Rice growers and the contractors who spray for them work small, wet fields that a tractor ruins and a knapsack sprayer covers too slowly. They need an electric six-rotor spraying drone that folds. Two people carry it from a pickup along a narrow bank, open it by hand, fill it, and fly one tankful per battery. Between flights they pour in liquid and change the pack without tools, often in gloves. Afterwards the drone is hosed down. It meets pesticide, fertiliser, rain and mud daily.

It must take the pack that dealers already stock: 12 cells, 44.4 V, 22 Ah, 5.8 kg, 160 mm wide, 205 ± 2 mm long and 95 mm high.

We expect to build 300 a year.

| Need | Target or limit |
|---|---|
| Liquid carried | 16 L, 16 kg |
| Mass with pack, tank empty | 22 kg |
| Flight with a full tank | 0.14 h, at 5,300 W |
| Peak thrust of each rotor, for seconds | 145 N |
| Spray rate at 3 bar | at least 2 L/min |
| Width over turning rotors | at most 2.7 m |
| Folded, standing on its gear | inside a 1.2 m circle, at most 1.0 m high |
| Folding and pack change | by hand, no tools |
| Landing with a full tank | 2 g, level |
| Washing | garden hose, from any side |
| Factory cost without the pack | 3,500 euros |

The designer's answer:

**What has to be lifted**

The brief allows 38 kg at take-off. My parts add up to about 25 kg with the pack, so I size everything for 41 kg: 41 × 9.81 / 6 = 67 N from each rotor in hover, and 145 N for seconds.

Rotor size comes first. Six 736 mm propellers on an 815 mm radius leave 79 mm between neighbouring tips and span 2,366 mm. At the 2.7 m limit I could fit about 847 mm propellers on a 926 mm radius, and hover would cost roughly an eighth less power. But the folded aircraft would then leave almost nothing of the 1.2 m circle, so I stay with 736 mm.

A 736 mm disc has 0.425 m², so 67 N needs 8 m/s of induced flow and 540 W of ideal power. Six take 3.2 kW, and the 5,300 W in the brief asks for 61 % overall efficiency, which a slow, large propeller can reach. I estimate 2.8 N m at 2,600 rpm. A small geared motor would be lighter, but it adds a gearbox that must survive mud. I choose a direct-drive outrunner with an 81 × 20 mm stator, rated at 3 N m and 6 N m at peak. Two 12 × 24 × 6 mm bearings carry its shaft, and the lower one takes the thrust. An 80 A controller covers the 20 A of hover and about 63 A at peak.

**Folding past a hanging nozzle**

Four arms carry nozzles on rods, with the spray tips 380 mm below the arm. If the arms folded downwards at 432 mm radius, those rods would swing in to about 50 mm from the centre, through the tank. So the arms fold sideways about upright pivots, and the rods stay upright. At 118° the outermost corner of a pod lies 535 mm from the centre. Two degrees more and the pod would meet the next arm's hinge. Each arm goes to 100° alone and takes the last 18° once its neighbour is folded. The blades fold back along the arm on their own pivots.

Peak thrust bends the hinge with 145 N × 0.383 m = 56 N m. The flanges butt at an edge 25 mm above the middle of the pivot and the lock pin, so these two share 2.2 kN. The lock pin is about 6 mm thick where it crosses the joint and sees some 40 MPa in shear. Its 1:5 taper draws the flanges together and follows their wear, and each side slopes only 5.7°, or 0.10. Greased metal may offer no more friction than that, so the pin's hold isn't shown; unless a shake test proves it, the knob needs a catch. The spring needs 8 N to hold and 17 N to pull fully, and lifting the arm a little eases the friction. The hinge halves are milled from 6061: they need reamed bores square to a tube seat, and I don't trust a thin casting with this joint. Five set-ups make them dear.

**Hub and arms**

At the outer root clamp the peak moment is 145 × 0.631 = 91.5 N m. A single 6 mm plate, bending over the clamp's 60 mm width, would see 254 MPa, far too much for laminate. Two 3 mm plates held 54 mm apart by the clamps take the same moment as push and pull of about 1.6 kN, or 11 MPa over that width less its screw and dowel holes.

For plates and tubes the cost aim decides. Carbon is the obvious material and costs several times as much as phenolic laminate. A phenolic tube of 40 mm with a 1.5 mm wall has a section modulus of 1,680 mm³, so the peak gives 54 MPa, about half of what I expect it to bear when new and dry. Daily wetting and the repeated 25 MPa of hover aren't in that, so soaked tubes must be load-cycled. It is soft, though. At 7 GPa the free lengths beyond the hub let a rotor rise about 18 mm in hover. Aluminium tube would cure that for 0.9 kg more, and I am already heavy. I accept the bend and keep every socket at 40 mm, so that a stiffer tube can go in if flight tests ask for it.

**Tank, pack and gear**

A lift-out tank would need rails and a self-closing coupling. Pouring through a filler neck is simpler, so the tank is fixed between the legs. It holds 17.2 L to the mouth. At 300 a year a blow mould doesn't pay, so the tank is rotomoulded in HDPE with a 3 mm wall. Brass inserts are heat-set in blind wells, and no screw pierces the wall. Their spacing scatters as the tank shrinks, so tray, pump and flow meter have slots pointing at the middle of each screw pattern.

The pack sits on the tank, 115 mm ahead of centre: 5.8 × 115 = 667 kg mm. The liquid sits 47 mm behind it: 16 × 47 = 752 kg mm. With a full tank the two nearly cancel. With an empty one the pack shifts the centre of mass about 27 mm forward, and the front rotors carry more. Stops 208 mm apart take the longest pack, and straps hold it.

A level 2 g landing puts 200 N on each leg. At the socket's mouth that is 32 N m, or 53 MPa in a 25 × 1.5 mm phenolic tube. The skids are aluminium with foam sleeves.

**Pods, shells and spray line**

Six arms make 1,800 pods a year, enough for die-casting in A380. The metal also carries the controller's heat to ribs on the pod's outside, which a plastic pod would not. Blades, tees and rod sockets are moulded in glass-filled nylon. The white shells are vacuum-formed ASA, since one of each per aircraft can't repay an injection mould.

A bought diaphragm pump of 5 L/min feeds four 110-015 fan tips. Each gives about 0.59 L/min at 3 bar, so 2.4 L/min together. The liquid passes strainer, pump and flow meter, splits at three tees, and runs on through 8 mm hoses clipped under the side and tail arms.

**Leads**

Two 4 AWG leads enter the hub through glands to a heavy-copper board with one socket for each arm. A 12 AWG pair and a signal lead wind along inside the tubes, which gives slack for the fold, and the hinge's mouths are rounded to 2 mm where they bend. No fuse lies in a motor's path, because a blown one would drop the aircraft; the controllers limit the current.

**Assembly and service**

Saddles go on the lower plate. Finished arms are laid on their dowels and plugged in, and the upper plate closes the hub with the clamp caps already on it. The tank is built up with its legs and skids and offered up from below. The strap for the folded pods is rolled up and slipped over the foot of its leg before the skid goes on. Canopy, blades and pack come last. Four screws free the canopy, and the strainer unscrews with its cap under the tank. The cap must drop 46 mm to clear its neck. The sump ends 126 mm above the ground, and neck, cap and elbow take up 67 mm, so 59 mm are left and flat, firm ground will do.

**Check against the brief**

- Liquid, 16 L: met, 17.2 L to the mouth.
- Mass, 22 kg: missed, at about 25 kg. Hover then takes 2.8 of the motor's rated 3 N m, which is little reserve on an estimate, so the full-tank flight must also show how hot the motors get. I know no cheap way to save 3 kg, so I ask the buyer: will 25 kg do?
- Flight, 0.14 h at 5,300 W: to be tested. That is 742 Wh of the pack's 977 Wh. The tips empty 16 L in 6.7 of these 8.4 minutes.
- Peak thrust, 145 N: just missed on paper, and to be tested. Scaling from hover, 67 × 6 / 2.8 gives 144 N, so the motor needs a peak of at least 6.1 N m.
- Spray rate: to be tested. The tips are rated for 2.4 L/min together, but the pump has yet to show 3 bar at that flow.
- Width over the rotors: met, 2,366 mm.
- Folded: met, a circle of about 1,070 mm and 857 mm to the top of the satellite receiver.
- No tools: met. The pack comes free with two straps and two plugs, but plugs 17 mm thick are untried in gloves and may need bigger grips. Folding takes two passes round the aircraft. Friction alone holds a folded arm, so it may swing out if the aircraft is carried tilted. That could knock a carrier off the bank, so a hook-and-loop strap round all six folded pods holds them in. The way round the pods and the lock knobs is about 3.3 m, so the strap is 3.5 m long. In flight it is wound round the right rear leg.
- Pack: met for 205 ± 2 mm.
- Landing at 2 g: to be drop-tested. Without help from the tank, each leg would bend about 60 mm outwards and lower the aircraft by some 18 mm.
- Washing: to be tested. Shell seams and lead entries are sealed, the motor windings are potted and the pods drain. The motor bearings are listed as plain 6901, an open type, and must become sealed ones. The hinges have no seal, so water can enter the arm tubes there. A foam plug round the leads closes each inner tube near its hub end, just outside the dowel's hole, to keep that water off the power board. It is cut 1 mm larger than the bore. The supply pair leaves gaps in its braided sleeve, so silicone sealant fills the sleeve where it passes the plug.
- Pesticide and fertiliser: not shown. Oily pesticides swell the EPDM gaskets in the liquid's path, so these must change, perhaps to FKM, and the plastics need a soak test.
- Cost: not costed; parts and labour must be priced before release. Phenolic laminate, formed shells, the rotomoulded tank and sawn tube serve it; the milled hinges work against it.

Two more weak spots are mine. The arms are soft and may trouble the flight controller. The hose elbow under the tank clears flat ground by only 59 mm, so stubble can reach it, and a hard landing uses up about a third of that. It needs a guard, which isn't in the model yet.

I won't release the model below before the buyer has answered on the mass and the points above are closed.

design.py (build123d, millimetres) builds the pieces and their assembly, and ends with product, the parts list, where each made piece names the folder of its shop programs. Its other words: bodies: what moves as one, the first standing still; joins: how the copies of a body hold; joints: a tree, each at 0 in the pose drawn; stops: copies that meet at the end of a range; springs: their two ends; cables: drawn only; order: each copy with the way it comes from, and how far; show: about six seconds of the product at work; carries: the load of its use; yearly: how many are made in a year; spec: the ratings, loads, sizes and flows of such a product; drives: what moves each axis; tools: tool points with their payload; balances: it walks, flies, swims or balances. Part 1 of 4:

FILE: design.py
"""Six-rotor folding crop sprayer, 16 L. The filler faces -y; arm 1 points along +x, and arms 2 and 3 (red) flank the nose."""
import functools
import math

from build123d import *


# ---- Skeleton
ARMS, ARM_Z, MOTOR_R, HINGE_R = 6, 650, 815, 432
ARM_STEP = 360 / ARMS
RED_ARMS, SPRAY_ARMS = (1, 2), (0, 3, 4, 5)
ROTOR_ANGLES = (90, -37, 25, 79, -33, 42)
BLADE_LAGS = ((3, -5), (1, -2), (-2, 2), (-3, 3), (3, -3), (3, -2))
FOLD, BLADE_FOLD = 118, 85  # two degrees further, a folded pod would meet the next arm's hinge
FOLD_ALONE = 100  # an arm goes beyond this once the next one is folded

# ---- Threads and their clearance holes, ISO 273 medium
M3, M4, M5 = 3, 4, 5
CLEAR = {M3: 3.4, M4: 4.5, M5: 5.5}
PITCH = {M3: 0.5, M4: 0.7, M5: 0.8}

# ---- Arm tubes
TUBE_D, TUBE_WALL, TUBE_ROOT = 40, 1.5, 100
TUBE_PLUG_AT, TUBE_PLUG_L, TUBE_PLUG_D = 114, 12, 38  # foam, just outside the arm's dowel: keeps water from the hinge off the power board
TUBE_PLUG_LEADS = ((-4, -10, 9), (-7, 7, 2.5))  # y, z and diameter: the supply pair and the signal lead
SEAT_D = TUBE_D + 0.1

# ---- Hub
PLATE_T, CLAMP_H = 3, 27
PLATE_QUARTER = [(196, 52), (174, 76), (155, 137), (66, 188)]
HATCH_D = 170
CLAMP_RS, CLAMP_W, CLAMP_T, CLAMP_GAP, CLAMP_BOLT_Y, CLAMP_TAP = (110, 180), 60, 8, 0.3, 25, 11
DOWEL_D, DOWEL_OUT, DOWEL_LS, DOWEL_FIT, DOWEL_HOLE = 4, 2.5, (12, 8), 0.02, 4.1  # each saddle's pilot in the lower plate; the inner one also enters the tube
FEED_AT, FEED_D, FEED_PITCH, FEED_HOLE_D, FEED_LEAD = (0, 58), 42, 22, 7.2, 11.5  # the 4 AWG battery leads and their way down
GLAND_D, GLAND_PITCH, GLAND_THREAD, GLAND_AF, GLAND_H = 20, 30, 9, 24, 20  # M20 x 1.5
AERIAL_AT, AERIAL_D = (100, -52), 16
LIGHT_HOLE_D, LIGHT_HOLES = 50, [(0, 122), (0, -122)]
COLUMN_D, COLUMN_WALL = 44.45, 0.9  # over each leg, so that both plates take its moment
GROOVE_W, GROOVE_DEPTH, GROOVE_PLAY = 1.6, 0.5, 0.3  # locates a column by its bore on the lower plate
GROOVE_D = COLUMN_D - 2 * COLUMN_WALL - GROOVE_PLAY + GROOVE_W
STAY_H, BELLY_STAYS = 40, [(145, 0), (-145, 0), (0, 168), (0, -168)]
HOSE_TEE_AT = [(75, 95, 90), (75, 0, -90), (-75, 0, 90)]  # x, y and turn under the belly: main, right, left
HOSE_TEE_L, HOSE_TEE_LUG, HOSE_TEE_H = 22, 11, 16
BOARD_R, BOARD_T, BOARD_LIFT, BOARD_HOLE_D = 76, 2, 8, 3.2
BOARD_HOLES = [(x, y) for x in (-46, 46) for y in (-24, 24)]
XT90_L, XT90_W, XT90_H, XT90_PITCH, XT90_PIN_D, XT90_PIN_BACK = 27, 20.8, 10.2, 10.9, 3.8, 24.6  # XT90PW, one toward each arm
XT90_TAB, XT90_TAB_PITCH, XT90_TAB_AHEAD = (1.4, 0.6), 18.9, 9.4  # its two anchor tabs
XT90_PIN_R, XT90_PLUG, PLUG_PAIR_L = BOARD_R - XT90_PIN_BACK, 13, 56
AUX_AT = [(-10, -60), (10, -60)]  # XT30 sockets for the pump and the power module
CONTROLLER, PAD_T = (40, 60, 16), 3
POWER_MODULE, POWER_MODULE_AT = (54, 36, 14), (0, 118)
RECEIVER, RECEIVER_AT = (50, 32, 13), (0, -118)

# ---- Shells
SHELL_APOTHEM, SEAM = 206, 0.6
SHELL_T, BELLY_T = 1.9, 1.7  # both formed from 2.5 sheet
SHELL_HALF = [(42, -232), (64, -220), (76, -194), (165, -142.6), (184, -82), (206, -62), (206, 62), (184, 82), (165, 142.6), (70, 197.4)]
SHELL_CORNER, SHELL_EDGE = 10, 6
CANOPY_DRAFT, CROWN_H, CROWN_R, CROWN_Y = 3, 80, 720, 0
BAND_HALF, BAND_DEPTH, BAND_RAMP = 70, 7, 10
FLUTE_XS, FLUTE_YS, FLUTE_R, FLUTE_DEPTH = (-62, -36), (143, 174), 4, 1  # two short flutes across the band, at the nose
BELLY_DRAFT, BELLY_H = 5, CLAMP_H + PLATE_T + STAY_H + BELLY_T
NOTCH_D = 48
WINDOW_X, WINDOW_W, WINDOW_H, WINDOW_CORNER = 117, 56, 11, 7
BOOT_T, BOOT_OVER, BOOT_HOLE = 12, 1, 29  # a foam block shuts each window round its leg
SEAL_H, SEAL_T, SEAL_INSET = 14, 2, 1.75  # a rubber strip laps the seam from inside
WEEP_D, WEEP_AT = 3, [(0, -205), (40, 172)]
LUG_SIDE, LUG_L, LUG_HOLES, LUG_BORE, LUG_ALONG = 9.525, 34, (18, 28), 9, 0.6

# ---- Fold hinge: x along the arm from the butting faces, the pivot on the +y side
SLEEVE_D, SLEEVE_L, SLEEVE_DEPTH, WAIST_D, WAIST_L = 47, 50, 42, 43, 6
WIRE_BORE, WIRE_ROUND = 37, 2  # the leads bend over this round when the arm folds
FLANGE_Y, FLANGE_Z, INNER_T, OUTER_T = 26, 25, 18, 12
PINCH_L, PINCH_Y, PINCH_Z, PINCH_SCREW_Y, PINCH_SCREWS, PINCH_FILLET = 26, 34.5, 8, 29.5, (7, 19), 5
SLIT_W, SAW_D, SAW_Y, SLIT_L = 1.6, 50, 42, 20
PEG_X, PEG_SEAT_D, PEG_SEAT_Z, PEG_HOLE = 19, 7, 23, 3.1
PIVOT_Y, PIVOT_D, PIVOT_L, KNUCKLE_R, KNUCKLE_Z = 35.2, 6, 45, 9, 14.3
FIT, LEAD_IN = 0.03, 0.4  # the play of a reamed fit or the grip of a pressed bush, and the chamfer at its mouth
BUSH_D, BUSH_L, BUSH_FLANGE, BUSH_T = 8, 8, 12, 1  # one at each end of the knuckle
PRESS_D, PRESS_T, DISC_H = 12, 5, 0.7  # the collar in the upper ear and the disc spring under it: 500 N on the knuckle hold a folded arm
PIVOT_END = KNUCKLE_Z + BUSH_T + DISC_H + PRESS_T - PIVOT_L  # the shoulder ends inside the lower ear, so that the lock nut sets the spring
FORK_W = 2 * (KNUCKLE_Z + BUSH_T) + 0.1
HEEL, KNUCKLE_FOOT = (3, 11), 3  # the stop face, measured along itself
RELIEF_D, RELIEF_OFF = 7, 2.3
RAMP = (8.4, 4.2)  # leads the lock pin in
BLOCK_X, BLOCK_Y, BLOCK_BACK, BLOCK_GAP, BLOCK_FILLET = -20, -45, 6, 0.2, 5
HOLLOW, HOLLOW_Z, GREASE_D = (9.5, 14, 20), 15.5, 2.5  # two pockets in the end of the block, and the grease hole in its top
LOCK_X, LOCK_D, LOCK_REACH, LOCK_STROKE, LOCK_TAPER, NOSE_L, NOSE_ANGLE = -12.5, 6, 5, 5.5, 1 / 5, 0.8, 25
LOCK_DRAW, LOCK_RESERVE = 0.1, 0.8  # the bush stands off the pin's axis, so that the taper draws the flanges together; the pin follows as they wear
LOCK_BUSH_D, LOCK_BUSH_L = 8, 6.5
COLLAR_D, COLLAR_T, GUIDE_D, STEM_D, CAVITY_L, STEM_THREAD, RELIEF = 9, 4, 6.4, 5, 16.5, 6.5, (3, 1.3)
BLOCK_T = -BLOCK_Y - FLANGE_Y - BLOCK_GAP
KNOB_NECK, KNOB_D, KNOB_L, KNOB_HEAD, KNOB_TAP = 8, 14, 13, 4, 7.5
SPRING_D, SPRING_WIRE, SPRING_FREE, SPRING_COILS = 8.4, 0.8, 17.5, 5
SPRING_L = CAVITY_L - COLLAR_T

# ---- Motor pod: origin on the motor's axis, level with the tube's
POD_R, POD_WALL, POD_DRAFT, END_DRAFT, POD_TOP = 46.5, 2, 2.5, 1.2, 14
POD_SIDE, POD_DEPTH, POD_FLOOR_R = 20, 34, 34
NECK_END, NECK_STOP, NECK_ROOT, NECK_WAY = -115, -50, -46.5, 22
BARREL_D, BEAD_D, BEAD_L = 46, 50, 3.5
THROAT = [(NECK_STOP, 25), (-24, 38)]  # x and half width: the neck flares into the housing
WING_Y, WING_T, WING_GAP = 32, 3.5, 0.3
POD_PAD_H, POD_SCREW_XS, POD_SCREW_Y, POD_PEG_X = 7, (-107, -97), 27, -88
FIN_X, FIN_PITCH, FINS, FIN_ROOT, FIN_TOP, FIN_HALF = -87, 5.5, 7, 2.6, 18, 19
NOSE_R, NOSE_HALF, NOSE_TIP, NOSE_DEPTH = 68, 26, 5, 17
LENS_HALF, LENS_H, LENS_RIM, LENS_BACK = 19, 11, 2.5, 1.4
POSTS = [(x, y) for x in (-18, 18) for y in (-27, 27)]
POST_D, POST_BORE, POST_SEAT = 12, 8, 5.5
PHASE_AT, PHASE_WAY, PHASE_LEAD, DRAIN_AT, DRAIN_D = (31, 0), (28, 12), 4.5, (0, 26), 3
PHASE_PLUG, PHASE_PLUG_X = (12, 22, 9), -6  # each half of the motor's connector, and where they meet
COOLING_FINS = [a + s * 90 for s in (-1, 1) for a in (-12, 0, 12)] + [a * s for s in (-1, 1) for a in (12, 24, 36, 144)] + [0]
ROD_X, ROD_PAD_D, ROD_PAD_H, ROD_SCREW = -12, 44, 4.5, 18
ESC = (50, 36, 18)

# ---- Motor: 81 x 20 stator, 36 slots, 40 magnets
BEARING = (12, 24, 6)  # 6901
CARRIER_D, CARRIER_T, HUB_D, HUB_SHOULDER, SPIGOT_D, HUB_BORE = 86, 5.5, 32, 38, 30, 21
HUB_Z = (11, 49)
STATOR_D, STATOR_Z, STATOR_H, SLOTS, MAGNETS = 81, 25, 20, 36, 40
BELL_D, RING_BORE, RING_Z, BELL_UNDER, BELL_TOP = 88, 85, (20.5, 48), 54.5, 57
BELL_LIP, BELL_LIP_Z, BOSS_D, BOSS_TOP, BELL_BEVEL = 82, 45.5, 46, 60.5, 1.5
VENTS, VENT_W, VANE_BORE, VANE_Z = 18, 9.525, 64, 50  # the vanes between the vents fan air through the stator
INLET_R, INLET_WS, INLET_ROUND = 21, (34, 17), 6.5  # notches in the carrier's flange, along and across the arm
SHAFT_SEAT, SHAFT_HEAD, SHAFT_HEAD_T, SHAFT_END, CLIP_GROOVE, CLIP_T = 14, 17, 2, 7.5, 9, 1.1
SHAFT_BORE, SHAFT_BORE_L, SPACER_D, SPACER_BORE, PRELOAD_H = 6, 48, 14.5, 12.1, 1

# ---- Propeller, 29 inch: x along the blade from its pivot, the leading edge toward +y
PIVOT_X, HOLDER_T, HOLDER_D, HOLDER_W = 26, 6.5, 42, 22
HOLDER_SCREWS = [(x, y) for x in (-6.5, 6.5) for y in (-15.5, 15.5)]
POST_X, POST_Y, STRAP_T = 10.5, 11, 4.76
PIN_D, PIN_HEAD, PIN_HEAD_T, PIN_SEAT, PIN_TAP, EYE_D = 8, 11, 1.5, 2, 8.5, 10  # the steel pivot pin, and the bush in the blade's eye
ROOT_R, ROOT_T, ROOT_FLARE, ROOT_L, WASHER_D, WASHER_T = 14, 6, 7, 18, 20, 0.5
WAVE_H = 0.7  # the room of the wave washer that sets a blade's friction
SPINE = [(19, 7, 2.6), (30, 6, 4), (46, 4, 5.4), (64, 1.5, 4.4)]  # station, half width, crest: the rib on the back of the root
STACK = WAVE_H + ROOT_T + 2 * WASHER_T
# station, leading edge, trailing edge, pitch angle, thickness, land at the edges, arch of the camber line
BLADE_ROWS = [(ROOT_L, 16.3, -16.3, 0, ROOT_T, ROOT_T, 0), (30, 18, -23, 6, 5.2, 3.6, 0.3), (44, 20, -35, 14, 5.2, 1.6, 1.2), (60, 22, -44, 19, 5.5, 1, 2.2), (80, 23, -46, 20, 5.3, 1, 2.8),
              (110, 23, -44, 19, 5, 1, 3), (150, 21.5, -39, 17, 4.5, 1, 2.9), (200, 19, -32, 14, 3.9, 1, 2.6), (250, 16, -25, 12, 3.2, 1, 2.2), (300, 12.5, -18, 10, 2.5, 1, 1.6),
              (331, 10, -12.5, 9, 2, 1, 1), (342, 7, -8, 9, 1.6, 1, 0.6)]

# ---- Landing gear: a leg's frame has z up along the leg, from the skid's axis
SKID_X, SKID_D, SKID_WALL, SKID_L, FOAM_D, FOAM_L, PLUG_L = 329, 22.225, 1.2, 580, 40, 120, 14
FOAM_MID_L, FOAM_Y, FOAM_BORE = 92, 222, 21.6
FOLD_STRAP_D, FOLD_STRAP_L, FOLD_STRAP_AT = 54, 75, 200  # 3.5 m of strap for the folded pods, wound round a leg in flight, three widths side by side
SKID_Z = FOAM_D / 2
LEG_Y, LEG_SPLAY, LEG_D, LEG_WALL, LEG_FOOT = 78, 17, 25, 1.5, SKID_D / 2  # the leg stands on the skid
LEG_TOP = (ARM_Z - CLAMP_H - PLATE_T - SKID_Z) / math.cos(math.radians(LEG_SPLAY))
LEG_TOP_X = SKID_X - LEG_TOP * math.sin(math.radians(LEG_SPLAY))
CUP_FLANGE, CUP_WEDGE, CUP_D, CUP_L, CUP_DEPTH, CUP_BOLT, CUP_WAY = 48, 15, 31, 74, 52, 14, 22
CUP_SCREWS = [(x, y) for x in (-13, 13) for y in (-13, 13)]
TEE_WALL, TEE_HALF, TEE_H, TEE_GAP, TEE_EAR, TEE_EAR_D, TEE_EAR_T = 3, 27, 42, 0.3, (21, 20), 10, 4
TEE_BOSS_D, TEE_BOSS_H = 8, 16.8  # for the bolt through the skid
HANGER_AT, HANGER_D, HANGER_H, EAR_L, EAR_W, EAR_T = 330, 32, 24, 50, 16, 6
JAW_L, JAW_W, JAW_SLIT, JAW_SCREW, JAW_FILLET = 27, 14, 1.6, 22, 5

# ---- Tank: origin in the middle of its top
TANK_Z, TANK_WALL, TANK_ROUND, TANK_EDGE, TANK_BLEND, TANK_PARTING = 400, 3, 14, 4.5, 1.5, -60
# z, half width, tail, nose, corner cut: the core that TANK_ROUND is laid over
TANK_ROWS = [(-245, 72, -104, -50, 12), (-140, 148, -163, 100, 10), (TANK_PARTING, 188, -164, 164, 29), (-TANK_ROUND, 177, -163, 161, 19)]
RECESS_Y, RECESS_Z = -5, -92  # the flat underside of the nose, for the pump
FILLER_Y, FILLER_R, FILLER_TOP, FILLER_CHIN, FILLER_ROUND = -236, 48, 4, -62, 8
NECK_D, NECK_H = 76, 42
NECK_PITCH, NECK_THREAD, MOUTH_D = 6, 36, 50
RIDGE, RIDGE_Y, RIDGE_TOP = (190, 44), -153, 14
BAY_W, BAY_Y, BAY_DEPTH, CHANNEL_W, CHANNEL_DEPTH, CHANNEL_XS, BAY_ROUND = 210, -118, 9, 30, 32, (-78, -26, 26, 78), 6  # the channels also break the slosh
POCKET_W, POCKET_X, POCKET_DEPTH = 40, 164, 30
UNDER_W, UNDER_X = 34, 167  # the pocket under each ledge
SUMP_Y, SUMP_D, SUMP_Z, OUTLET_D = -88, 56, -274, 34
DRAIN_THREAD, DRAIN_PITCH, DRAIN_L, DRAIN_CAP_D, DRAIN_FLOOR = 40, 3, 20, 50, 10  # the neck and the cap that carries the strainer
TICK_X, TICK_L, TICK_H, TICK_DEPTH, TICK_ZS = 82, 30, 2.5, 0.6, (-18, -37, -51, -65, -79)  # 16, 14, 12, 10 and 8 L
INSERT_D, INSERT_L, INSERT_WELL = 6, 9.5, 11  # brass inserts M5, heat-set in blind wells, since the rotomoulder holds no inserts
PUMP_AT, PUMP_SCREWS = (-25, 58), [(x, y) for x in (-42, 42) for y in (-33, 33)]
TRAY_TRAVEL, FOOT_TRAVEL = 4, 2  # of a screw in its slot: the inserts' spacing scatters with the tank's shrinkage, by 3.1 across the tray and 1.7 across the pump
SLOT_WASHER_D, SLOT_WASHER_BORE, SLOT_WASHER_T = 10, 5.3, 1  # ISO 7089 M5, bridges each slot
SPARE_INSERTS = [(-24, 25), (24, 25)]
METER_AT, METER_L, METER_AXIS, METER_H, METER_FOOT, METER_SCREWS = (85, 100), 56, 14, 26, 3, [(0, -22), (0, 22)]
CAP_D, CAP_H, CAP_WALL, CAP_RIBS, VENT_D, GASKET_T = 86, 34, 3, 12, 2, 2
TRAY_T, TRAY_HALF, TRAY_FRONT, TRAY_BAR, TRAY_HORN = 3, 144, 0, 50, 10
TRAY_SCREWS = [(x, y) for x in (-130, 130) for y in (16, 136)]
TRAY_WINDOW, TRAY_WINDOWS = (48, 156, 12), [(-38, 122), (38, 122)]
BATTERY, BATTERY_Y, STRAP_YS, STRAP_W = (160, 205, 95), 115, (85, 186), 25
STOP_L, STOP_SIDE, STOP_PITCH, STOP_PLAY = 60, 9.525, 44, 3  # a bar across the tray at each end of the pack, which may be 2 over its length
STOP_YS = [BATTERY_Y + s * (BATTERY[1] + STOP_SIDE + STOP_PLAY) / 2 for s in (-1, 1)]
STOP_SCREWS = [(s * STOP_PITCH / 2, y) for y in STOP_YS for s in (-1, 1)]
TRAY_END = round(STOP_YS[1]) + 7

# ---- Spray gear and mast
SHOE_T, SHOE_D, SHOE_L, SHOE_STOP = 4.5, 26, 75, 29
SHOE_WEB, SHOE_ROUND, SHOE_MOUTH_ROUND = 1.8, 1.5, 4.5  # a thin web, so that the wall does not sink; inside corners take half the wall, the outside one a wall more
SHOE_PADS, SHOE_PAD = 3, (4, 1.6)  # they stop the rod short of the round in its seat
ROD_D, ROD_WALL, ROD_L, ROD_PORT, ROD_PORT_D, ROD_PORT_DIP = 20, 1.5, 224, 56, 7.5, 50
ROD_TOP = -POD_DEPTH - ROD_PAD_H - SHOE_STOP
NOZZLE_GRIP, VALVE_Z, NOZZLE_END, NOZZLE_CAP_D, NOZZLE_CAP_H = 20, -25, -72, 32, 26
TIP_FLATS = 10  # a hexagon keys the tip in its cap, so that on every arm the fan lies across the track
TIP_FLANGE_T, TIP_GASKET_D, TIP_GASKET_BORE, TIP_GASKET_T, TIP_SQUEEZE = 3, 19, 8, 3, 0.5  # the seat gasket seals the tip to the spigot and keeps the bayonet tight
TIP_TOP = TIP_SQUEEZE - TIP_GASKET_T
TIP_SEAT = TIP_TOP - TIP_FLANGE_T
CLIP_RS, CLIP_W, CLIP_WALL, HOSE_D, HOSE_Z, CLIP_SCREW_Z, CLIP_END, CLIP_SLIT, CLIP_HOLE = (296, 562), 7, 2.5, 8, -40, -50, -55, 2, 3.2
REDUCER_AT, REDUCER_DIP, REDUCER_L = (746, -80), 30, 40
MAST_R, MAST_D, MAST_FOOT, MAST_TOP = 249, 6, 26, 186
MAST_CLAMP_W, MAST_BOSS_W, MAST_BOSS_H = 12, 13, 44
SEAT_PLATE, SEAT_BOSS, SEAT_L, PUCK_D, PUCK_H = 34, 11, 14, 68, 17

LOW = (Align.CENTER, Align.CENTER, Align.MIN)
HIGH = (Align.CENTER, Align.CENTER, Align.MAX)
CUT = Mode.SUBTRACT


def sin(a):
    return math.sin(math.radians(a))


def cos(a):
    return math.cos(math.radians(a))


def tan(a):
    return math.tan(math.radians(a))


def rod(d, start, end):
    """A cylinder between two points."""
    way = Vector(end) - Vector(start)
    return Solid.make_cylinder(d / 2, way.length, Plane(start, z_dir=way))


def turned(*points):
    """A solid of revolution about z through (diameter, z) points."""
    with BuildPart() as part:
        with BuildSketch(Plane.XZ):
            Polygon(*[(d / 2, z) for d, z in points], align=None)
        revolve(axis=Axis.Z)
    return part.part


def ring(outside, bore, z0, z1):
    return turned((bore, z0), (outside, z0), (outside, z1), (bore, z1))


def capsule(r, length):
    with BuildPart() as part:
        with BuildSketch(Plane.XZ):
            SlotCenterPoint((0, length / 2), (0, 0), 2 * r)
            split(bisect_by=Plane.YZ)
        revolve(axis=Axis.Z)
    return part.part


def near(shapes, *points, within=1.5):
    """The vertices of a sketch that lie at these points."""
    return [v for v in shapes if any(math.dist((v.X, v.Y), p) < within for p in points)]


def both_sides(half):
    return half + [(-x, y) for x, y in reversed(half)]


# ================================================================ hub
def lug_places():
    """Frames on the four short facets of the shell at the seam, x outward."""
    a, b = Vector(SHELL_HALF[7]), Vector(SHELL_HALF[8])
    mid, out = a + (b - a) * LUG_ALONG, Vector((b - a).Y, -(b - a).X)
    return [Plane((sx * mid.X, sy * mid.Y, 0), x_dir=(sx * out.X, sy * out.Y, 0), z_dir=(0, 0, 1)).location for sx in (1, -1) for sy in (1, -1)]


LUG_Z = CLAMP_H - LUG_SIDE / 2
LUG_X = -LUG_Z * tan(CANOPY_DRAFT) - SHELL_T / cos(CANOPY_DRAFT)
CLAMP_BOLTS = [tuple((Rot(0, 0, k * ARM_STEP) * Pos(r, s * CLAMP_BOLT_Y)).position)[:2] for k in range(ARMS) for r in CLAMP_RS for s in (-1, 1)]
LUG_SCREWS = [tuple((at * Pos(LUG_X - x, 0)).position)[:2] for at in lug_places() for x in LUG_HOLES]
CORNERS = [(sx, sy) for sx in (1, -1) for sy in (-1, 1)]
LEG_SCREWS = [(sx * (LEG_TOP_X + x), sy * LEG_Y + y) for sx, sy in CORNERS for x, y in CUP_SCREWS]
TEE_STAYS = [tuple((Pos(x, y) * Rot(0, 0, turn) * Pos(HOSE_TEE_LUG, HOSE_TEE_LUG)).position)[:2] for x, y, turn in HOSE_TEE_AT]
STAYS = BELLY_STAYS + TEE_STAYS
CLAMP_CENTRES = [(r * cos(k * ARM_STEP), r * sin(k * ARM_STEP)) for k in range(ARMS) for r in CLAMP_RS]
COLUMNS = [(sx * LEG_TOP_X, sy * LEG_Y) for sx, sy in CORNERS]
LOWER_HOLES = {CLEAR[M4]: CLAMP_BOLTS + LEG_SCREWS, CLEAR[M3]: STAYS + BOARD_HOLES, DOWEL_HOLE: CLAMP_CENTRES, FEED_D: [FEED_AT], AERIAL_D: [AERIAL_AT], LIGHT_HOLE_D: LIGHT_HOLES}
UPPER_HOLES = {CLEAR[M4]: CLAMP_BOLTS + LEG_SCREWS, CLEAR[M3]: LUG_SCREWS + CLAMP_CENTRES, HATCH_D: [(0, 0)]}


def hub_plate(holes):
    with BuildPart() as part:
        with BuildSketch() as outline:
            Polygon(*both_sides([(x, -y) for x, y in reversed(PLATE_QUARTER)] + PLATE_QUARTER), align=None)
            fillet(outline.vertices(), 8)
            for d, places in holes.items():
                with Locations(*places):
                    Circle(d / 2, mode=CUT)
        extrude(amount=PLATE_T)
    return part.part


def make_lower_plate():
    with BuildPart() as part:
        add(hub_plate(LOWER_HOLES))
        with Locations(*COLUMNS):
            add(ring(GROOVE_D + GROOVE_W, GROOVE_D - GROOVE_W, PLATE_T - GROOVE_DEPTH, PLATE_T), mode=CUT)
    return part.part


def make_upper_plate():
    return hub_plate(UPPER_HOLES)


def root_clamp(bore, middle, tap=0):
    """Half of a split clamp: x across the tube, y away from the split, z along the tube; its holes may be tapped from both ends."""
    with BuildPart() as part:
        with BuildSketch():
            with Locations((0, (CLAMP_H + CLAMP_GAP) / 2)):
                Rectangle(CLAMP_W, CLAMP_H - CLAMP_GAP)
            Circle(TUBE_D / 2, mode=CUT)
        extrude(amount=CLAMP_T / 2, both=True)
        add(rod(middle, (0, 0, 0), (0, CLAMP_H, 0)), mode=CUT)
        for x in (-CLAMP_BOLT_Y, CLAMP_BOLT_Y):
            add(rod(bore, (x, 0, 0), (x, CLAMP_H, 0)), mode=CUT)
            if tap:
                add([rod(M4, (x, 0, 0), (x, CLAMP_GAP + tap, 0)), rod(M4, (x, CLAMP_H, 0), (x, CLAMP_H - tap, 0))], mode=CUT)
    return part.part


def make_root_saddle():
    """Stays on the lower plate; its dowel sets the arm's length and keeps the rotor's axis upright."""
    return root_clamp(M4 - PITCH[M4], DOWEL_D - DOWEL_FIT, CLAMP_TAP)


def make_root_cap():
    """Screwed under the upper plate, and goes on with it."""
    return root_clamp(CLEAR[M4], M3)


def make_leg_column():
    return ring(COLUMN_D, COLUMN_D - 2 * COLUMN_WALL, -CLAMP_H - GROOVE_DEPTH, CLAMP_H)


def make_canopy_lug():
    """Square bar; its outer end leans with the canopy's wall."""
    lean = LUG_SIDE / 2 * tan(CANOPY_DRAFT)
    with BuildPart() as part:
        with BuildSketch(Plane.XZ):
            Polygon((-LUG_L, -LUG_SIDE / 2), (lean, -LUG_SIDE / 2), (-lean, LUG_SIDE / 2), (-LUG_L, LUG_SIDE / 2), align=None)
        extrude(amount=LUG_SIDE / 2, both=True)
        with Locations(*[(-x, 0) for x in LUG_HOLES]):
            Hole(M3 / 2)
        way = Vector(cos(CANOPY_DRAFT), 0, sin(CANOPY_DRAFT))
        add(rod(M3, way, way * -LUG_BORE), mode=CUT)
    return part.part


def shell_plan(inset):
    """The faceted outline of both shells at the seam."""
    with BuildSketch(mode=Mode.PRIVATE) as plan:
        Polygon(*both_sides(SHELL_HALF), align=None)
        fillet(plan.vertices(), SHELL_CORNER)
        if inset:
            offset(amount=-inset)
    return plan.sketch


def shell_walls(inset, height, draft, below=0):
    """The wall of both shells, from the seam up, inset from the outside."""
    with BuildPart() as part:
        extrude(Pos(0, 0, -below) * shell_plan(inset / cos(draft) - below * tan(draft)), amount=height + below, taper=draft)
    return part.part


@functools.cache
def canopy_body(inset, below=0):
    """The crowned top with its sunken band, on the faceted wall."""
    r, low, x0, x1, end = CROWN_R - inset, CROWN_R - inset - BAND_DEPTH, BAND_HALF + inset / 3, BAND_HALF + BAND_RAMP + inset / 3, 230
    on = lambda radius, x: (x, math.sqrt(radius ** 2 - x ** 2))
    with BuildPart() as crown:
        with BuildSketch(Plane.XZ) as section:
            with BuildLine():
                ThreePointArc(on(low, -x0), on(low, 0), on(low, x0))
                for s in (-1, 1):
                    Line(on(low, s * x0), on(r, s * x1))
                    ThreePointArc(on(r, s * x1), on(r, s * 150), on(r, s * end))
                    Line(on(r, s * end), (s * end, 400))
                Line((-end, 400), (end, 400))
            make_face()
            fillet(near(section.vertices(), on(low, x0), on(low, -x0)), 12 + inset)
            fillet(near(section.vertices(), on(r, x1), on(r, -x1)), 12 - inset)
        revolve(axis=Axis.X, revolution_arc=80)
    with BuildPart() as part:
        add(shell_walls(inset, CROWN_H + 2, CANOPY_DRAFT, below))
        add(Pos(0, CROWN_Y, CROWN_H - CROWN_R) * Rot(-40, 0, 0) * crown.part, mode=Mode.INTERSECT)
        tops = [f for f in part.faces() if f.normal_at().Z > 0.5]
        fillet([e for f in tops for e in f.edges() if sum(e in g.edges() for g in tops) == 1], SHELL_EDGE - inset)
        for y in FLUTE_YS:
            over = CROWN_R - BAND_DEPTH + FLUTE_R - FLUTE_DEPTH
            a, b = (Vector(x, y, CROWN_H - CROWN_R + math.sqrt(over ** 2 - x ** 2 - (y - CROWN_Y) ** 2)) for x in FLUTE_XS)
            add(Plane(a, z_dir=b - a) * capsule(FLUTE_R + inset, (b - a).length), mode=CUT)
    return part.part


@functools.cache
def belly_body(inset, below=0):
    """The belly lies bottom up in its own frame."""
    with BuildPart() as part:
        add(shell_walls(inset, BELLY_H - inset, BELLY_DRAFT, below))
        fillet(part.faces().sort_by(Axis.Z)[-1].edges(), SHELL_EDGE - inset)
    return part.part


def arm_notches():
    return [Rot(0, 0, k * ARM_STEP) * rod(NOTCH_D, (SHELL_APOTHEM - 10, 0, 0), (SHELL_APOTHEM + 10, 0, 0)) for k in range(ARMS)]


def canopy_screw_places():
    """On the canopy's outside, z out of the wall."""
    return [at * Pos(LUG_X, 0, LUG_Z) * Rot(0, 90 - CANOPY_DRAFT, 0) * Pos(0, 0, SHELL_T) for at in lug_places()]


def make_canopy():
    with BuildPart() as part:
        add(canopy_body(0))
        add(canopy_body(SHELL_T, 2), mode=CUT)
        split(bisect_by=Plane.XY.offset(SEAM / 2))
        add(arm_notches(), mode=CUT)
        with Locations(*canopy_screw_places()):
            Cylinder(CLEAR[M3] / 2, 4 * SHELL_T, mode=CUT)
    return part.part


SMALL_WAYS = [LIGHT_HOLES[0], AERIAL_AT]  # the leads of the pump and of the satellite puck
GLANDS = [(FEED_AT[0] + s * GLAND_PITCH / 2, FEED_AT[1]) for s in (-1, 1)]
BELLY_HOLES = {CLEAR[M3]: [(-x, y) for x, y in STAYS], WEEP_D: WEEP_AT, GLAND_D + 0.4: GLANDS, AERIAL_D: [(-x, y) for x, y in SMALL_WAYS]}


def make_belly():
    with BuildPart() as part:
        add(belly_body(0))
        add(belly_body(BELLY_T, 2), mode=CUT)
        split(bisect_by=Plane.XY.offset(SEAM / 2))
        add(arm_notches(), mode=CUT)
        with BuildSketch(Plane.XY.offset(BELLY_H - WINDOW_H)):
            with Locations(*[(sx * (WINDOW_X + 60), sy * LEG_Y) for sx, sy in CORNERS]):
                RectangleRounded(120, WINDOW_W, WINDOW_CORNER)
            for d, places in BELLY_HOLES.items():
                with Locations(*places):
                    Circle(d / 2)
        extrude(amount=WINDOW_H + 1, mode=CUT)
    return part.part


BOOT_X = LEG_TOP_X + (STAY_H + BELLY_T - BOOT_T / 2) * tan(LEG_SPLAY)  # the leg's axis, half way up the boot


def make_leg_boot():
    """Closed-cell foam, squeezed between the edges of a window and the leg's socket."""
    with BuildPart() as part:
        with BuildSketch():
            with Locations((WINDOW_X + 60 - BOOT_X, 0)):
                RectangleRounded(120 + 2 * BOOT_OVER, WINDOW_W + 2 * BOOT_OVER, WINDOW_CORNER + BOOT_OVER)
            add(Pos(-BOOT_X, -LEG_Y) * shell_plan((BELLY_H - BOOT_T) * tan(BELLY_DRAFT)), mode=Mode.INTERSECT)
            Circle(BOOT_HOLE / 2, mode=CUT)
        extrude(amount=BOOT_T / 2, both=True)
    return part.part


def make_seam_seal(arm):
    """The strip from this arm's grommet to the next one's."""
    ends = [Rot(0, 0, k * ARM_STEP) for k in (arm, arm + 1)]
    with BuildPart() as part:
        with BuildSketch():
            add(shell_plan(SEAL_INSET))
            add(shell_plan(SEAL_INSET + SEAL_T), mode=CUT)
            Polygon((0, 0), *[tuple((at * Pos(2 * SHELL_APOTHEM, 0)).position)[:2] for at in ends], align=None, mode=Mode.INTERSECT)
        extrude(amount=SEAL_H / 2, both=True)
        add([at * rod(NOTCH_D + 3.5, (SHELL_APOTHEM - 10, 0, 0), (SHELL_APOTHEM, 0, 0)) for at in ends], mode=CUT)
    return part.part


def make_power_board():
    with BuildPart() as part:
        with BuildSketch():
            RegularPolygon(BOARD_R, ARMS, major_radius=False, rotation=ARM_STEP / 2)
            with Locations(*BOARD_HOLES):
                Circle(BOARD_HOLE_D / 2, mode=CUT)
            with Locations(FEED_AT), GridLocations(FEED_PITCH, 0, 2, 1):
                Circle(FEED_HOLE_D / 2, mode=CUT)
            with PolarLocations(XT90_PIN_R, ARMS), GridLocations(0, XT90_PITCH, 1, 2):
                Circle(XT90_PIN_D / 2, mode=CUT)
            with PolarLocations(XT90_PIN_R + XT90_TAB_AHEAD, ARMS), GridLocations(0, XT90_TAB_PITCH, 1, 2):
                SlotOverall(*XT90_TAB, mode=CUT)
        extrude(amount=BOARD_T)
    return part.part


# ================================================================ arms
INNER_END, OUTER_END = -INNER_T - SLEEVE_L, OUTER_T + SLEEVE_L
INNER_TUBE_L = HINGE_R + INNER_END + SLEEVE_DEPTH - TUBE_ROOT
OUTER_TUBE_X = HINGE_R + OUTER_END - SLEEVE_DEPTH
OUTER_TUBE_L = MOTOR_R + NECK_STOP - 1 - OUTER_TUBE_X
INNER_TUBE_PEGS, INNER_TUBE_DOWELS = [HINGE_R + INNER_END + PEG_X - TUBE_ROOT], [CLAMP_RS[0] - TUBE_ROOT]
OUTER_TUBE_PEGS = [HINGE_R + OUTER_END - PEG_X - OUTER_TUBE_X, MOTOR_R + POD_PEG_X - OUTER_TUBE_X]


def arm_tube(length, pegs, dowels=()):
    with BuildPart() as part:
        with BuildSketch(Plane.YZ):
            Circle(TUBE_D / 2)
            Circle(TUBE_D / 2 - TUBE_WALL, mode=CUT)
        extrude(amount=length)
        with Locations(*[(x, 0) for x in pegs]):
            Cylinder(PEG_HOLE / 2, TUBE_D, align=LOW, mode=CUT)
        for x in dowels:
            add(rod(DOWEL_HOLE, (x, 0, 0), (x, 0, -TUBE_D)), mode=CUT)
    return part.part


def make_inner_tube():
    return arm_tube(INNER_TUBE_L, INNER_TUBE_PEGS, INNER_TUBE_DOWELS)


def make_outer_tube():
    return arm_tube(OUTER_TUBE_L, OUTER_TUBE_PEGS)


def make_tube_plug():
    """Closed-cell foam, squeezed into the inner tube; slit, so that it goes over the leads. Silicone sealant fills the supply pair's braided sleeve inside it. x runs along the tube."""
    with BuildPart() as part:
        add(rod(TUBE_PLUG_D, (0, 0, 0), (TUBE_PLUG_L, 0, 0)))
        add([rod(d, (0, y, z), (TUBE_PLUG_L, y, z)) for y, z, d in TUBE_PLUG_LEADS], mode=CUT)
    return part.part


def hinge_sleeve(end):
    """The slit sleeve of a hinge half, whose mouth lies at x = end."""
    s = math.copysign(1, end)
    with BuildPart() as part:
        add([rod(SLEEVE_D, (end, 0, 0), (end - s * (SLEEVE_L - WAIST_L), 0, 0)), rod(WAIST_D, (end, 0, 0), (end - s * SLEEVE_L, 0, 0))])
        with BuildSketch(Plane.YZ.offset(end)) as jaws:
            Circle(SLEEVE_D / 2)
            Rectangle(PINCH_Y, 2 * PINCH_Z, align=(Align.MIN, Align.CENTER))
            root = math.sqrt((SLEEVE_D / 2) ** 2 - PINCH_Z ** 2)
            fillet(near(jaws.vertices(), (root, PINCH_Z), (root, -PINCH_Z)), PINCH_FILLET)
        extrude(amount=-s * PINCH_L)
        with BuildSketch():
            SlotCenterPoint((end, SAW_Y), (end - s * SLIT_L, SAW_Y), SAW_D)
        extrude(amount=SLIT_W / 2, both=True, mode=CUT)
        with Locations(*[(end - s * x, PINCH_SCREW_Y) for x in PINCH_SCREWS]):
            Cylinder(CLEAR[M4] / 2, 2 * PINCH_Z, align=LOW, mode=CUT)
            Cylinder(M4 / 2, 2 * PINCH_Z, align=HIGH, mode=CUT)
        with Locations((end - s * PEG_X, 0, PEG_SEAT_Z)):
            Cylinder(PEG_SEAT_D / 2, 2, align=LOW, mode=CUT)
            Cylinder(M3 / 2, 6, align=HIGH, mode=CUT)
    return part.part


def hinge_bore(end):
    """The tube's seat, and the way for the leads with its rounded mouth in the butting face."""
    s, face, r = math.copysign(1, end), -abs(end), WIRE_BORE / 2
    with BuildPart() as part:
        with BuildSketch(Plane.XZ) as section:
            Polygon((0, 0), (SEAT_D / 2 + 0.5, 0), (SEAT_D / 2, -0.5), (SEAT_D / 2, -SLEEVE_DEPTH), (r, -SLEEVE_DEPTH), (r, face), (r + WIRE_ROUND + 0.5, face), (r + WIRE_ROUND + 0.5, face - 1), (0, face - 1), align=None)
            fillet(near(section.vertices(), (r, face)), WIRE_ROUND)
        revolve(axis=Axis.Z)
    return Pos(end, 0, 0) * Rot(0, s * 90, 0) * part.part


def seat(d, depth):
    """A bore down from z = 0, with its lead-in."""
    return turned((0, 0), (d + 2 * LEAD_IN, 0), (d, -LEAD_IN), (d, -depth), (0, -depth))


def make_hinge_inner():
    """Carries the middle knuckle, whose heel stops the fold, and the seat of the lock's bush."""
    gap = PIVOT_Y - FLANGE_Y
    heel = [(gap * sin(FOLD) + t * cos(FOLD), PIVOT_Y - gap * cos(FOLD) + t * sin(FOLD)) for t in HEEL]
    with BuildPart() as part:
        with BuildSketch():
            Polygon((-INNER_T, -FLANGE_Y), (-RAMP[0], -FLANGE_Y), (0, RAMP[1] - FLANGE_Y), (0, FLANGE_Y), (-INNER_T, FLANGE_Y), align=None)
        extrude(amount=FLANGE_Z, both=True)
        with BuildSketch():
            Polygon((-INNER_T, FLANGE_Y), (0, FLANGE_Y), (KNUCKLE_R, PIVOT_Y), *heel, (-KNUCKLE_R, PIVOT_Y + 6), (-INNER_T, FLANGE_Y + KNUCKLE_FOOT), align=None)
            with Locations((0, PIVOT_Y)):
                Circle(KNUCKLE_R)
        extrude(amount=KNUCKLE_Z, both=True)
        add(hinge_sleeve(INNER_END))
        add(hinge_bore(INNER_END), mode=CUT)
        with Locations((RELIEF_OFF, FLANGE_Y - RELIEF_OFF)):
            Hole(RELIEF_D / 2)
        with Locations(Pos(0, PIVOT_Y, KNUCKLE_Z), Pos(0, PIVOT_Y, -KNUCKLE_Z) * Rot(180, 0, 0)):
            add(seat(BUSH_D - FIT, KNUCKLE_Z), mode=CUT)
        with Locations(Pos(LOCK_X - LOCK_DRAW, -FLANGE_Y) * Rot(90, 0, 0)):
            add(seat(LOCK_BUSH_D, LOCK_BUSH_L), mode=CUT)
    return part.part


HOLLOW_Y, GREASE_AT = BLOCK_Y + BLOCK_T / 2, (LOCK_X, -FLANGE_Y - BLOCK_GAP - (LOCK_RESERVE + COLLAR_T) / 2)


def make_hinge_outer():
    """Carries the two outer knuckles and the block that holds the lock pin."""
    inside, foot = -FLANGE_Y - BLOCK_GAP, FLANGE_Y + KNUCKLE_FOOT
    with BuildPart() as part:
        with BuildSketch() as plan:
            Polygon((BLOCK_X, BLOCK_Y), (BLOCK_BACK, BLOCK_Y), (OUTER_T, -foot), (OUTER_T, foot), (KNUCKLE_R * cos(21), PIVOT_Y + KNUCKLE_R * sin(21)), (0, PIVOT_Y), (0, inside), (BLOCK_X, inside), align=None)
            fillet(near(plan.vertices(), (0, inside)), BLOCK_FILLET)
            fillet(near(plan.vertices(), (BLOCK_X, BLOCK_Y), (BLOCK_BACK, BLOCK_Y)), 2)
            with Locations((0, PIVOT_Y)):
                Circle(KNUCKLE_R)
        extrude(amount=FLANGE_Z, both=True)
        with Locations((0, FLANGE_Y, 0)):
            Box(4 * OUTER_T, FLANGE_Y, FORK_W, align=(Align.CENTER, Align.MIN, Align.CENTER), mode=CUT)
        add(hinge_sleeve(OUTER_END))
        add(hinge_bore(OUTER_END), mode=CUT)
        with Locations((-RELIEF_OFF, FLANGE_Y - RELIEF_OFF)):
            Hole(RELIEF_D / 2)
        with Locations((0, PIVOT_Y)):
            Hole((PIVOT_D + FIT) / 2)
        with Locations((0, PIVOT_Y, FLANGE_Z)):
            add(seat(PRESS_D + FIT, FLANGE_Z), mode=CUT)
        add(rod(COLLAR_D, (LOCK_X, inside, 0), (LOCK_X, inside - CAVITY_L, 0)), mode=CUT)
        add(rod(STEM_D, (LOCK_X, inside, 0), (LOCK_X, BLOCK_Y, 0)), mode=CUT)
        add(rod(GREASE_D, (*GREASE_AT, 0), (*GREASE_AT, FLANGE_Z)), mode=CUT)
        with BuildSketch(Plane.YZ.offset(BLOCK_X)), Locations((HOLLOW_Y, HOLLOW_Z), (HOLLOW_Y, -HOLLOW_Z)):
            SlotOverall(HOLLOW[1], HOLLOW[0], rotation=90)
        extrude(amount=HOLLOW[2], mode=CUT)
    return part.part


def taper(z):
    """The lock pin's diameter, z out from the inner face of the block."""
    return LOCK_D + z * LOCK_TAPER


PIN_COLLAR, PIN_STEM, PIN_GUIDE_END, KNOB_SEAT = COLLAR_D - 0.05, STEM_D - 0.05, CAVITY_L - LOCK_STROKE, BLOCK_T + LOCK_RESERVE
PIN_END, NOSE_Z = KNOB_SEAT + STEM_THREAD, NOSE_L - LOCK_REACH
LOCK_PIN = [(taper(NOSE_Z) - 2 * NOSE_L / tan(NOSE_ANGLE), -LOCK_REACH), (taper(NOSE_Z), NOSE_Z), (taper(LOCK_RESERVE), LOCK_RESERVE), (PIN_COLLAR, LOCK_RESERVE), (PIN_COLLAR, COLLAR_T),
            (GUIDE_D, COLLAR_T), (GUIDE_D, PIN_GUIDE_END), (PIN_STEM, PIN_GUIDE_END), (PIN_STEM, KNOB_SEAT), (M4, KNOB_SEAT), (M4, PIN_END - 0.5), (M4 - 1, PIN_END)]
LOCK_BUSH_BORE = [(taper(z - BLOCK_GAP) + 2 * LOCK_DRAW, z) for z in (0, -LOCK_BUSH_L)]
LOCK_BUSH = [(LOCK_BUSH_D - 0.6, -LOCK_BUSH_L), (LOCK_BUSH_D + FIT, 0.5 - LOCK_BUSH_L), (LOCK_BUSH_D + FIT, 0)]
KNOB = [(KNOB_NECK, 0), (KNOB_NECK, KNOB_L - KNOB_HEAD - 3), (KNOB_D, KNOB_L - KNOB_HEAD), (KNOB_D, KNOB_L - 1), (KNOB_D - 2, KNOB_L)]


def make_lock_pin():
    """Hardened and greased; its taper is too slim for the arm's load to push it out."""
    with BuildPart() as part:
        add(turned((0, -LOCK_REACH), *LOCK_PIN, (0, PIN_END)))
        add(ring(STEM_D, RELIEF[0], KNOB_SEAT, KNOB_SEAT + RELIEF[1]), mode=CUT)
    return part.part


def make_lock_bush():
    return turned(*LOCK_BUSH, *LOCK_BUSH_BORE)


def make_pivot_collar():
    """Carries the pivot in the upper ear, and presses the disc spring on the knuckle."""
    return ring(PRESS_D, PIVOT_D + FIT, 0, PRESS_T)


def make_lock_knob():
    with BuildPart() as part:
        add(turned((0, 0), *KNOB, (0, KNOB_L)))
        Cylinder(M4 / 2, KNOB_TAP, align=LOW, mode=CUT)
        Cylinder((M4 - PITCH[M4]) / 2, KNOB_TAP + 2, align=LOW, mode=CUT)
    return part.part


def make_lock_spring():
    return ring(SPRING_D, SPRING_D - 2 * SPRING_WIRE, 0, SPRING_L)


# ================================================================ motor pods: both halves rise from the split in their own frames
def drafted(sketch, z0, z1, draft=POD_DRAFT):
    return extrude(Pos(0, 0, z0) * sketch, amount=z1 - z0, taper=draft, mode=Mode.PRIVATE)


def pod_nose(inset, height, tip):
    """The lamp's nose, which falls from height at the body to tip."""
    with BuildSketch(mode=Mode.PRIVATE) as plan:
        Circle(NOSE_R - inset)
        with Locations((20, 0)):
            Rectangle(NOSE_R, 2 * (NOSE_HALF - inset), align=(Align.MIN, Align.CENTER), mode=Mode.INTERSECT)
        fillet(plan.vertices().group_by(Axis.X)[-1], 4.5 - inset)
    with BuildPart(mode=Mode.PRIVATE) as part:
        add(drafted(plan.sketch, 0, height - inset))
        split(bisect_by=Plane((NOSE_R, 0, tip - 1.07 * inset), z_dir=(height - tip, 0, NOSE_R - POD_R + 4)), keep=Keep.BOTTOM)
    return part.part


def pod_barrel(d, x0, x1):
    """Half a barrel along the tube, with drafted ends."""
    with BuildSketch(mode=Mode.PRIVATE) as plan:
        with Locations(((x0 + x1) / 2, 0)):
            Rectangle(x1 - x0, 2 * d)
    return rod(d, (x0 - 1, 0, 0), (x1 + 1, 0, 0)) & drafted(plan.sketch, 0, d, END_DRAFT)


def pod_throat(inset, height):
    """A hollow box from the tube's stop into the housing: its roof and walls carry the motor's moment."""
    (x0, y0), (x1, y1) = THROAT
    with BuildSketch(mode=Mode.PRIVATE) as plan:
        Polygon((x0 + 1.5 * inset, inset - y0), (x1, 1.3 * inset - y1), (x1, y1 - 1.3 * inset), (x0 + 1.5 * inset, y0 - inset), align=None)
        fillet(plan.vertices().group_by(Axis.X)[0], 4 - inset)
    return drafted(plan.sketch, 0, height - inset)


def pod_neck(root=NECK_ROOT):
    """The finned half socket for the tube, with a bead at its mouth and the pads of its four screws."""
    with BuildPart(mode=Mode.PRIVATE) as part:
        add([pod_barrel(BARREL_D, NECK_END, root), pod_barrel(BEAD_D, NECK_END, NECK_END + BEAD_L)])
        with BuildSketch(mode=Mode.PRIVATE) as wing:
            with Locations((NECK_END, 0)):
                RectangleRounded(-NECK_END - 25, 2 * WING_Y, 3, align=(Align.MIN, Align.CENTER))
        add(drafted(wing.sketch, 0, WING_T, END_DRAFT))
        with BuildSketch(mode=Mode.PRIVATE) as pad:
            with Locations((sum(POD_SCREW_XS) / 2, 0)):
                RectangleRounded(21, 2 * WING_Y - 1, 3)
        add(drafted(pad.sketch, 0, POD_PAD_H, 4))
        with BuildSketch(Plane.YZ.offset(FIN_X), mode=Mode.PRIVATE) as side:
            Polygon((0.5 - WING_Y, WING_T - 1), (WING_Y - 0.5, WING_T - 1), (FIN_HALF, FIN_TOP), (-FIN_HALF, FIN_TOP), align=None)
        with BuildSketch(Plane.XZ, mode=Mode.PRIVATE) as section, Locations((FIN_X, WING_T - 1)):
            Trapezoid(FIN_ROOT, FIN_TOP - WING_T + 1, 90 - POD_DRAFT, align=(Align.CENTER, Align.MIN))
        fin = extrude(side.sketch, amount=FIN_ROOT, both=True, mode=Mode.PRIVATE) & extrude(section.sketch, amount=WING_Y, both=True, mode=Mode.PRIVATE)
        add([Pos(k * FIN_PITCH, 0) * fin for k in range(FINS)])
    return part.part

def pod_bore(grow=0):
    """The tube's seat and the way for the lead behind it."""
    return pod_barrel(TUBE_D + 2 * grow, NECK_END - 40, NECK_STOP + grow) + pod_barrel(NECK_WAY - 2 + 2 * grow, NECK_STOP - 5, -36)


def pod_top_body(inset):
    r, h = POD_R - inset, POD_TOP - inset
    return turned((0, 0), (2 * r, 0), (2 * (r - (h - 1) * tan(POD_DRAFT)), h - 1), (2 * (r - h * tan(POD_DRAFT) - 1), h), (0, h)) + [pod_nose(inset, POD_TOP - 1, NOSE_TIP), pod_throat(inset, POD_TOP)]


def pod_bowl_body(inset):
    r, knee = POD_R - inset, POD_SIDE - 0.4 * inset
    return turned((0, 0), (2 * r, 0), (2 * (r - knee * tan(POD_DRAFT)), knee), (2 * (POD_FLOOR_R - 0.4 * inset), POD_DEPTH - inset), (0, POD_DEPTH - inset)) + [pod_nose(inset, NOSE_DEPTH + 2, NOSE_DEPTH), pod_throat(inset, POD_SIDE)]


def cone(d, z0, z1, draft=POD_DRAFT):
    """A cored hole or boss, d at z0 and widening by the draft toward z1."""
    return turned((0, z0), (d, z0), (d + 2 * abs(z1 - z0) * tan(draft), z1), (0, z1))


def roof_holes():
    """Cored through the roof: the motor's screws, its pilot, and the slot that passes its plug."""
    with BuildSketch(mode=Mode.PRIVATE) as slot, Locations(PHASE_AT):
        SlotOverall(*PHASE_WAY, rotation=90)
    return [Pos(at) * cone(CLEAR[M4], POD_TOP, 0) for at in POSTS] + [cone(SPIGOT_D + 0.2, POD_TOP, POD_TOP - POD_WALL, 4), drafted(slot.sketch, POD_TOP - POD_WALL, POD_TOP)]


def wing_gap():
    """The top's wings stand off the split, so that the screws squeeze the tube."""
    return Solid.make_box(-NECK_END, 3 * WING_Y, WING_GAP, Plane((NECK_STOP + NECK_END, -1.5 * WING_Y, 0)))


POD_SCREWS = [(x, s * POD_SCREW_Y) for x in POD_SCREW_XS for s in (-1, 1)]
ROD_SCREWS = [(ROD_X + s * ROD_SCREW, 0, POD_DEPTH + ROD_PAD_H) for s in (-1, 1)]


def pod_top_casting():
    with BuildPart(mode=Mode.PRIVATE) as part:
        add([pod_top_body(0), pod_neck()])
        add(cone(PEG_SEAT_D + 1, PEG_SEAT_Z + 1, 15, 6).moved(Pos(POD_PEG_X, 0)))
        add([pod_top_body(POD_WALL), pod_bore()], mode=CUT)
        with Locations(*POSTS):
            add(cone(POST_D - 3, 0, POD_TOP - 1))
        add([*roof_holes(), wing_gap()], mode=CUT)
    return part.part


def make_pod_top():
    with BuildPart() as part:
        add(pod_top_casting())
        with Locations(*POD_SCREWS):
            Cylinder(CLEAR[M3] / 2, POD_PAD_H, align=LOW, mode=CUT)
        with Locations((POD_PEG_X, 0)):
            Cylinder(M3 / 2, PEG_SEAT_Z + 1, align=LOW, mode=CUT)
    return part.part


def lens_window(grow, x0=NOSE_R - 14):
    """The notch for the lens, along x."""
    with BuildPart(mode=Mode.PRIVATE) as part:
        with BuildSketch(Plane.YZ.offset(x0)):
            w, h = LENS_HALF + grow, LENS_H + grow
            Polygon((-w, 0), (w, 0), (w - h * tan(3), h), (h * tan(3) - w, h), align=None)
        extrude(amount=40)
    return part.part


def pod_bowl_casting():
    with BuildPart(mode=Mode.PRIVATE) as part:
        add([pod_bowl_body(0), pod_neck(-POD_FLOOR_R)])
        for a in COOLING_FINS:
            add(Rot(0, 0, a) * Solid.make_loft([Pos(x, 0, z) * Wire.make_rect(w, t) for x, z, w, t in ((38, POD_SIDE - 2, 14, 2.6), (37, POD_DEPTH - 1, 12, 1.4))], ruled=True))
        add(cone(ROD_PAD_D, POD_DEPTH + ROD_PAD_H, POD_DEPTH - 1, 4).moved(Pos(ROD_X, 0)))
        add([pod_bowl_body(POD_WALL), pod_bore(), lens_window(0)], mode=CUT)
        add([Pos(at) * cone(POST_D, 0, POD_DEPTH - 0.5, 2) & pod_bowl_body(POD_WALL / 2) for at in POSTS])
        with Locations(*POSTS):
            add(cone(POST_BORE, POST_SEAT, POD_DEPTH + 1, 2), mode=CUT)
            add(cone(CLEAR[M4], 0, POST_SEAT, 4), mode=CUT)
    return part.part


def make_pod_bowl():
    """The lower half of the pod; rain and wash water drain through its floor."""
    with BuildPart() as part:
        add(pod_bowl_casting())
        with Locations(*POD_SCREWS):
            Cylinder(M3 / 2, POD_PAD_H, align=LOW, mode=CUT)
        with Locations(*ROD_SCREWS):
            Cylinder(M3 / 2, ROD_PAD_H + POD_WALL + 1, align=HIGH, mode=CUT)
        with Locations((*DRAIN_AT, POD_DEPTH)):
            Cylinder(DRAIN_D / 2, POD_WALL + 1, align=HIGH, mode=CUT)
    return part.part


def nose_cone(inset):
    return cone(2 * (NOSE_R - inset - 50 * tan(POD_DRAFT)), 50, -50)


def make_lens():
    """Fills the notch in the bowl's nose; its rim lies behind the wall."""
    with BuildPart() as part:
        add(lens_window(-0.1) & nose_cone(0))
        add(lens_window(LENS_RIM - 1) & nose_cone(POD_WALL + 0.05))
        add(nose_cone(POD_WALL + LENS_BACK), mode=CUT)
    return part.part


# ================================================================ motors and propellers: z as in the pod
HUB_TOP_BEARING = HUB_Z[1] - BEARING[2]
CARRIER_TOP, STATOR_SEAT = POD_TOP + CARRIER_T, HUB_D - 0.04
BEARING_SEAT, FLOATING_SEAT, JOURNAL_D = BEARING[1] - 0.01, BEARING[1] + 0.01, BEARING[0] + 0.006  # M6, H6 and k5 for the 6901
FLOATING_FLOOR, SPACER_Z = HUB_TOP_BEARING - PRELOAD_H, (HUB_Z[0] + BEARING[2], HUB_TOP_BEARING)


def make_carrier():
    """Holds the stator on its hub. The lower bearing is pressed in and takes the thrust; the upper one slides on a wave spring. Air and the phase leads pass the notches."""
    tight, free, (z0, z1) = BEARING_SEAT, FLOATING_SEAT, HUB_Z
    with BuildPart() as part:
        add(turned((tight + 0.8, z0), (SPIGOT_D - 1, z0), (SPIGOT_D, z0 + 0.5), (SPIGOT_D, POD_TOP), (CARRIER_D, POD_TOP), (CARRIER_D, CARRIER_TOP), (HUB_SHOULDER, CARRIER_TOP),
                   (HUB_SHOULDER, STATOR_Z), (STATOR_SEAT, STATOR_Z), (STATOR_SEAT, z1 - 1), (HUB_D - 1, z1), (free + 0.8, z1), (free, z1 - 0.4), (free, FLOATING_FLOOR),
                   (HUB_BORE, FLOATING_FLOOR), (HUB_BORE, z0 + BEARING[2]), (tight, z0 + BEARING[2]), (tight, z0 + 0.4)))
        with Locations(*POSTS):
            Hole(M4 / 2)
        with BuildSketch(Plane.XY.offset(POD_TOP)):
            for turn, wide in zip((0, 90), INLET_WS):
                with PolarLocations(INLET_R, 2, turn):
                    RectangleRounded(CARRIER_D / 2, wide, INLET_ROUND, align=(Align.MIN, Align.CENTER))
        extrude(amount=CARRIER_T, mode=CUT)
    return part.part


def make_bearing_spacer():
    """Between the inner rings, so that no press force passes through the balls."""
    return ring(SPACER_D, SPACER_BORE, *SPACER_Z)


def make_bell():
    """The rotor's cap: its lip enters the magnet ring, its vanes throw the cooling air out, and the blade holder is screwed to its boss."""
    lip = RING_BORE - 0.06
    with BuildPart() as part:
        add(turned((SHAFT_SEAT, BELL_UNDER), (VANE_BORE, BELL_UNDER), (VANE_BORE, VANE_Z), (BELL_LIP, VANE_Z), (BELL_LIP, BELL_LIP_Z), (lip - 0.6, BELL_LIP_Z), (lip, BELL_LIP_Z + 0.3), (lip, RING_Z[1]), (BELL_D, RING_Z[1]),
                   (BELL_D, BELL_TOP - BELL_BEVEL), (BELL_D - 2 * BELL_BEVEL, BELL_TOP), (BOSS_D + 5, BELL_TOP), (BOSS_D, BOSS_TOP), (SHAFT_SEAT, BOSS_TOP)))
        with Locations((0, 0, BELL_UNDER)), PolarLocations((VANE_BORE + BELL_D) / 4, VENTS):
            Box(BELL_D - VANE_BORE, VENT_W, BELL_UNDER - BELL_LIP_Z, align=HIGH, mode=CUT)
        with Locations(*HOLDER_SCREWS):
            Hole(M3 / 2)
    return part.part


GROOVE_Z = (HUB_Z[0] - CLIP_T - 0.05, HUB_Z[0])


def make_shaft():
    d, tight = JOURNAL_D, SHAFT_SEAT + 0.04
    return turned((0, SHAFT_END + SHAFT_BORE_L), (SHAFT_BORE, SHAFT_END + SHAFT_BORE_L), (SHAFT_BORE, SHAFT_END), (d - 1, SHAFT_END), (d, SHAFT_END + 0.5), (d, GROOVE_Z[0]), (CLIP_GROOVE, GROOVE_Z[0]), (CLIP_GROOVE, GROOVE_Z[1]), (d, GROOVE_Z[1]), (d, HUB_Z[1]),
                  (tight - 0.6, HUB_Z[1]), (tight, HUB_Z[1] + 0.6), (tight, BOSS_TOP), (SHAFT_HEAD - 0.06, BOSS_TOP), (SHAFT_HEAD - 0.06, BOSS_TOP + SHAFT_HEAD_T), (0, BOSS_TOP + SHAFT_HEAD_T))


PIVOTS = [(-PIVOT_X, 0), (PIVOT_X, 0)]
PIN_TOP = HOLDER_T + STACK + PIN_SEAT
BLADE_PIN = [(PIN_D - 0.6, PIN_TOP), (PIN_D - FIT, PIN_TOP - 0.3), (PIN_D - FIT, HOLDER_T + 0.5), (PIN_D + FIT, HOLDER_T), (PIN_D + FIT, PIN_HEAD_T), (PIN_HEAD, PIN_HEAD_T), (PIN_HEAD, 0)]
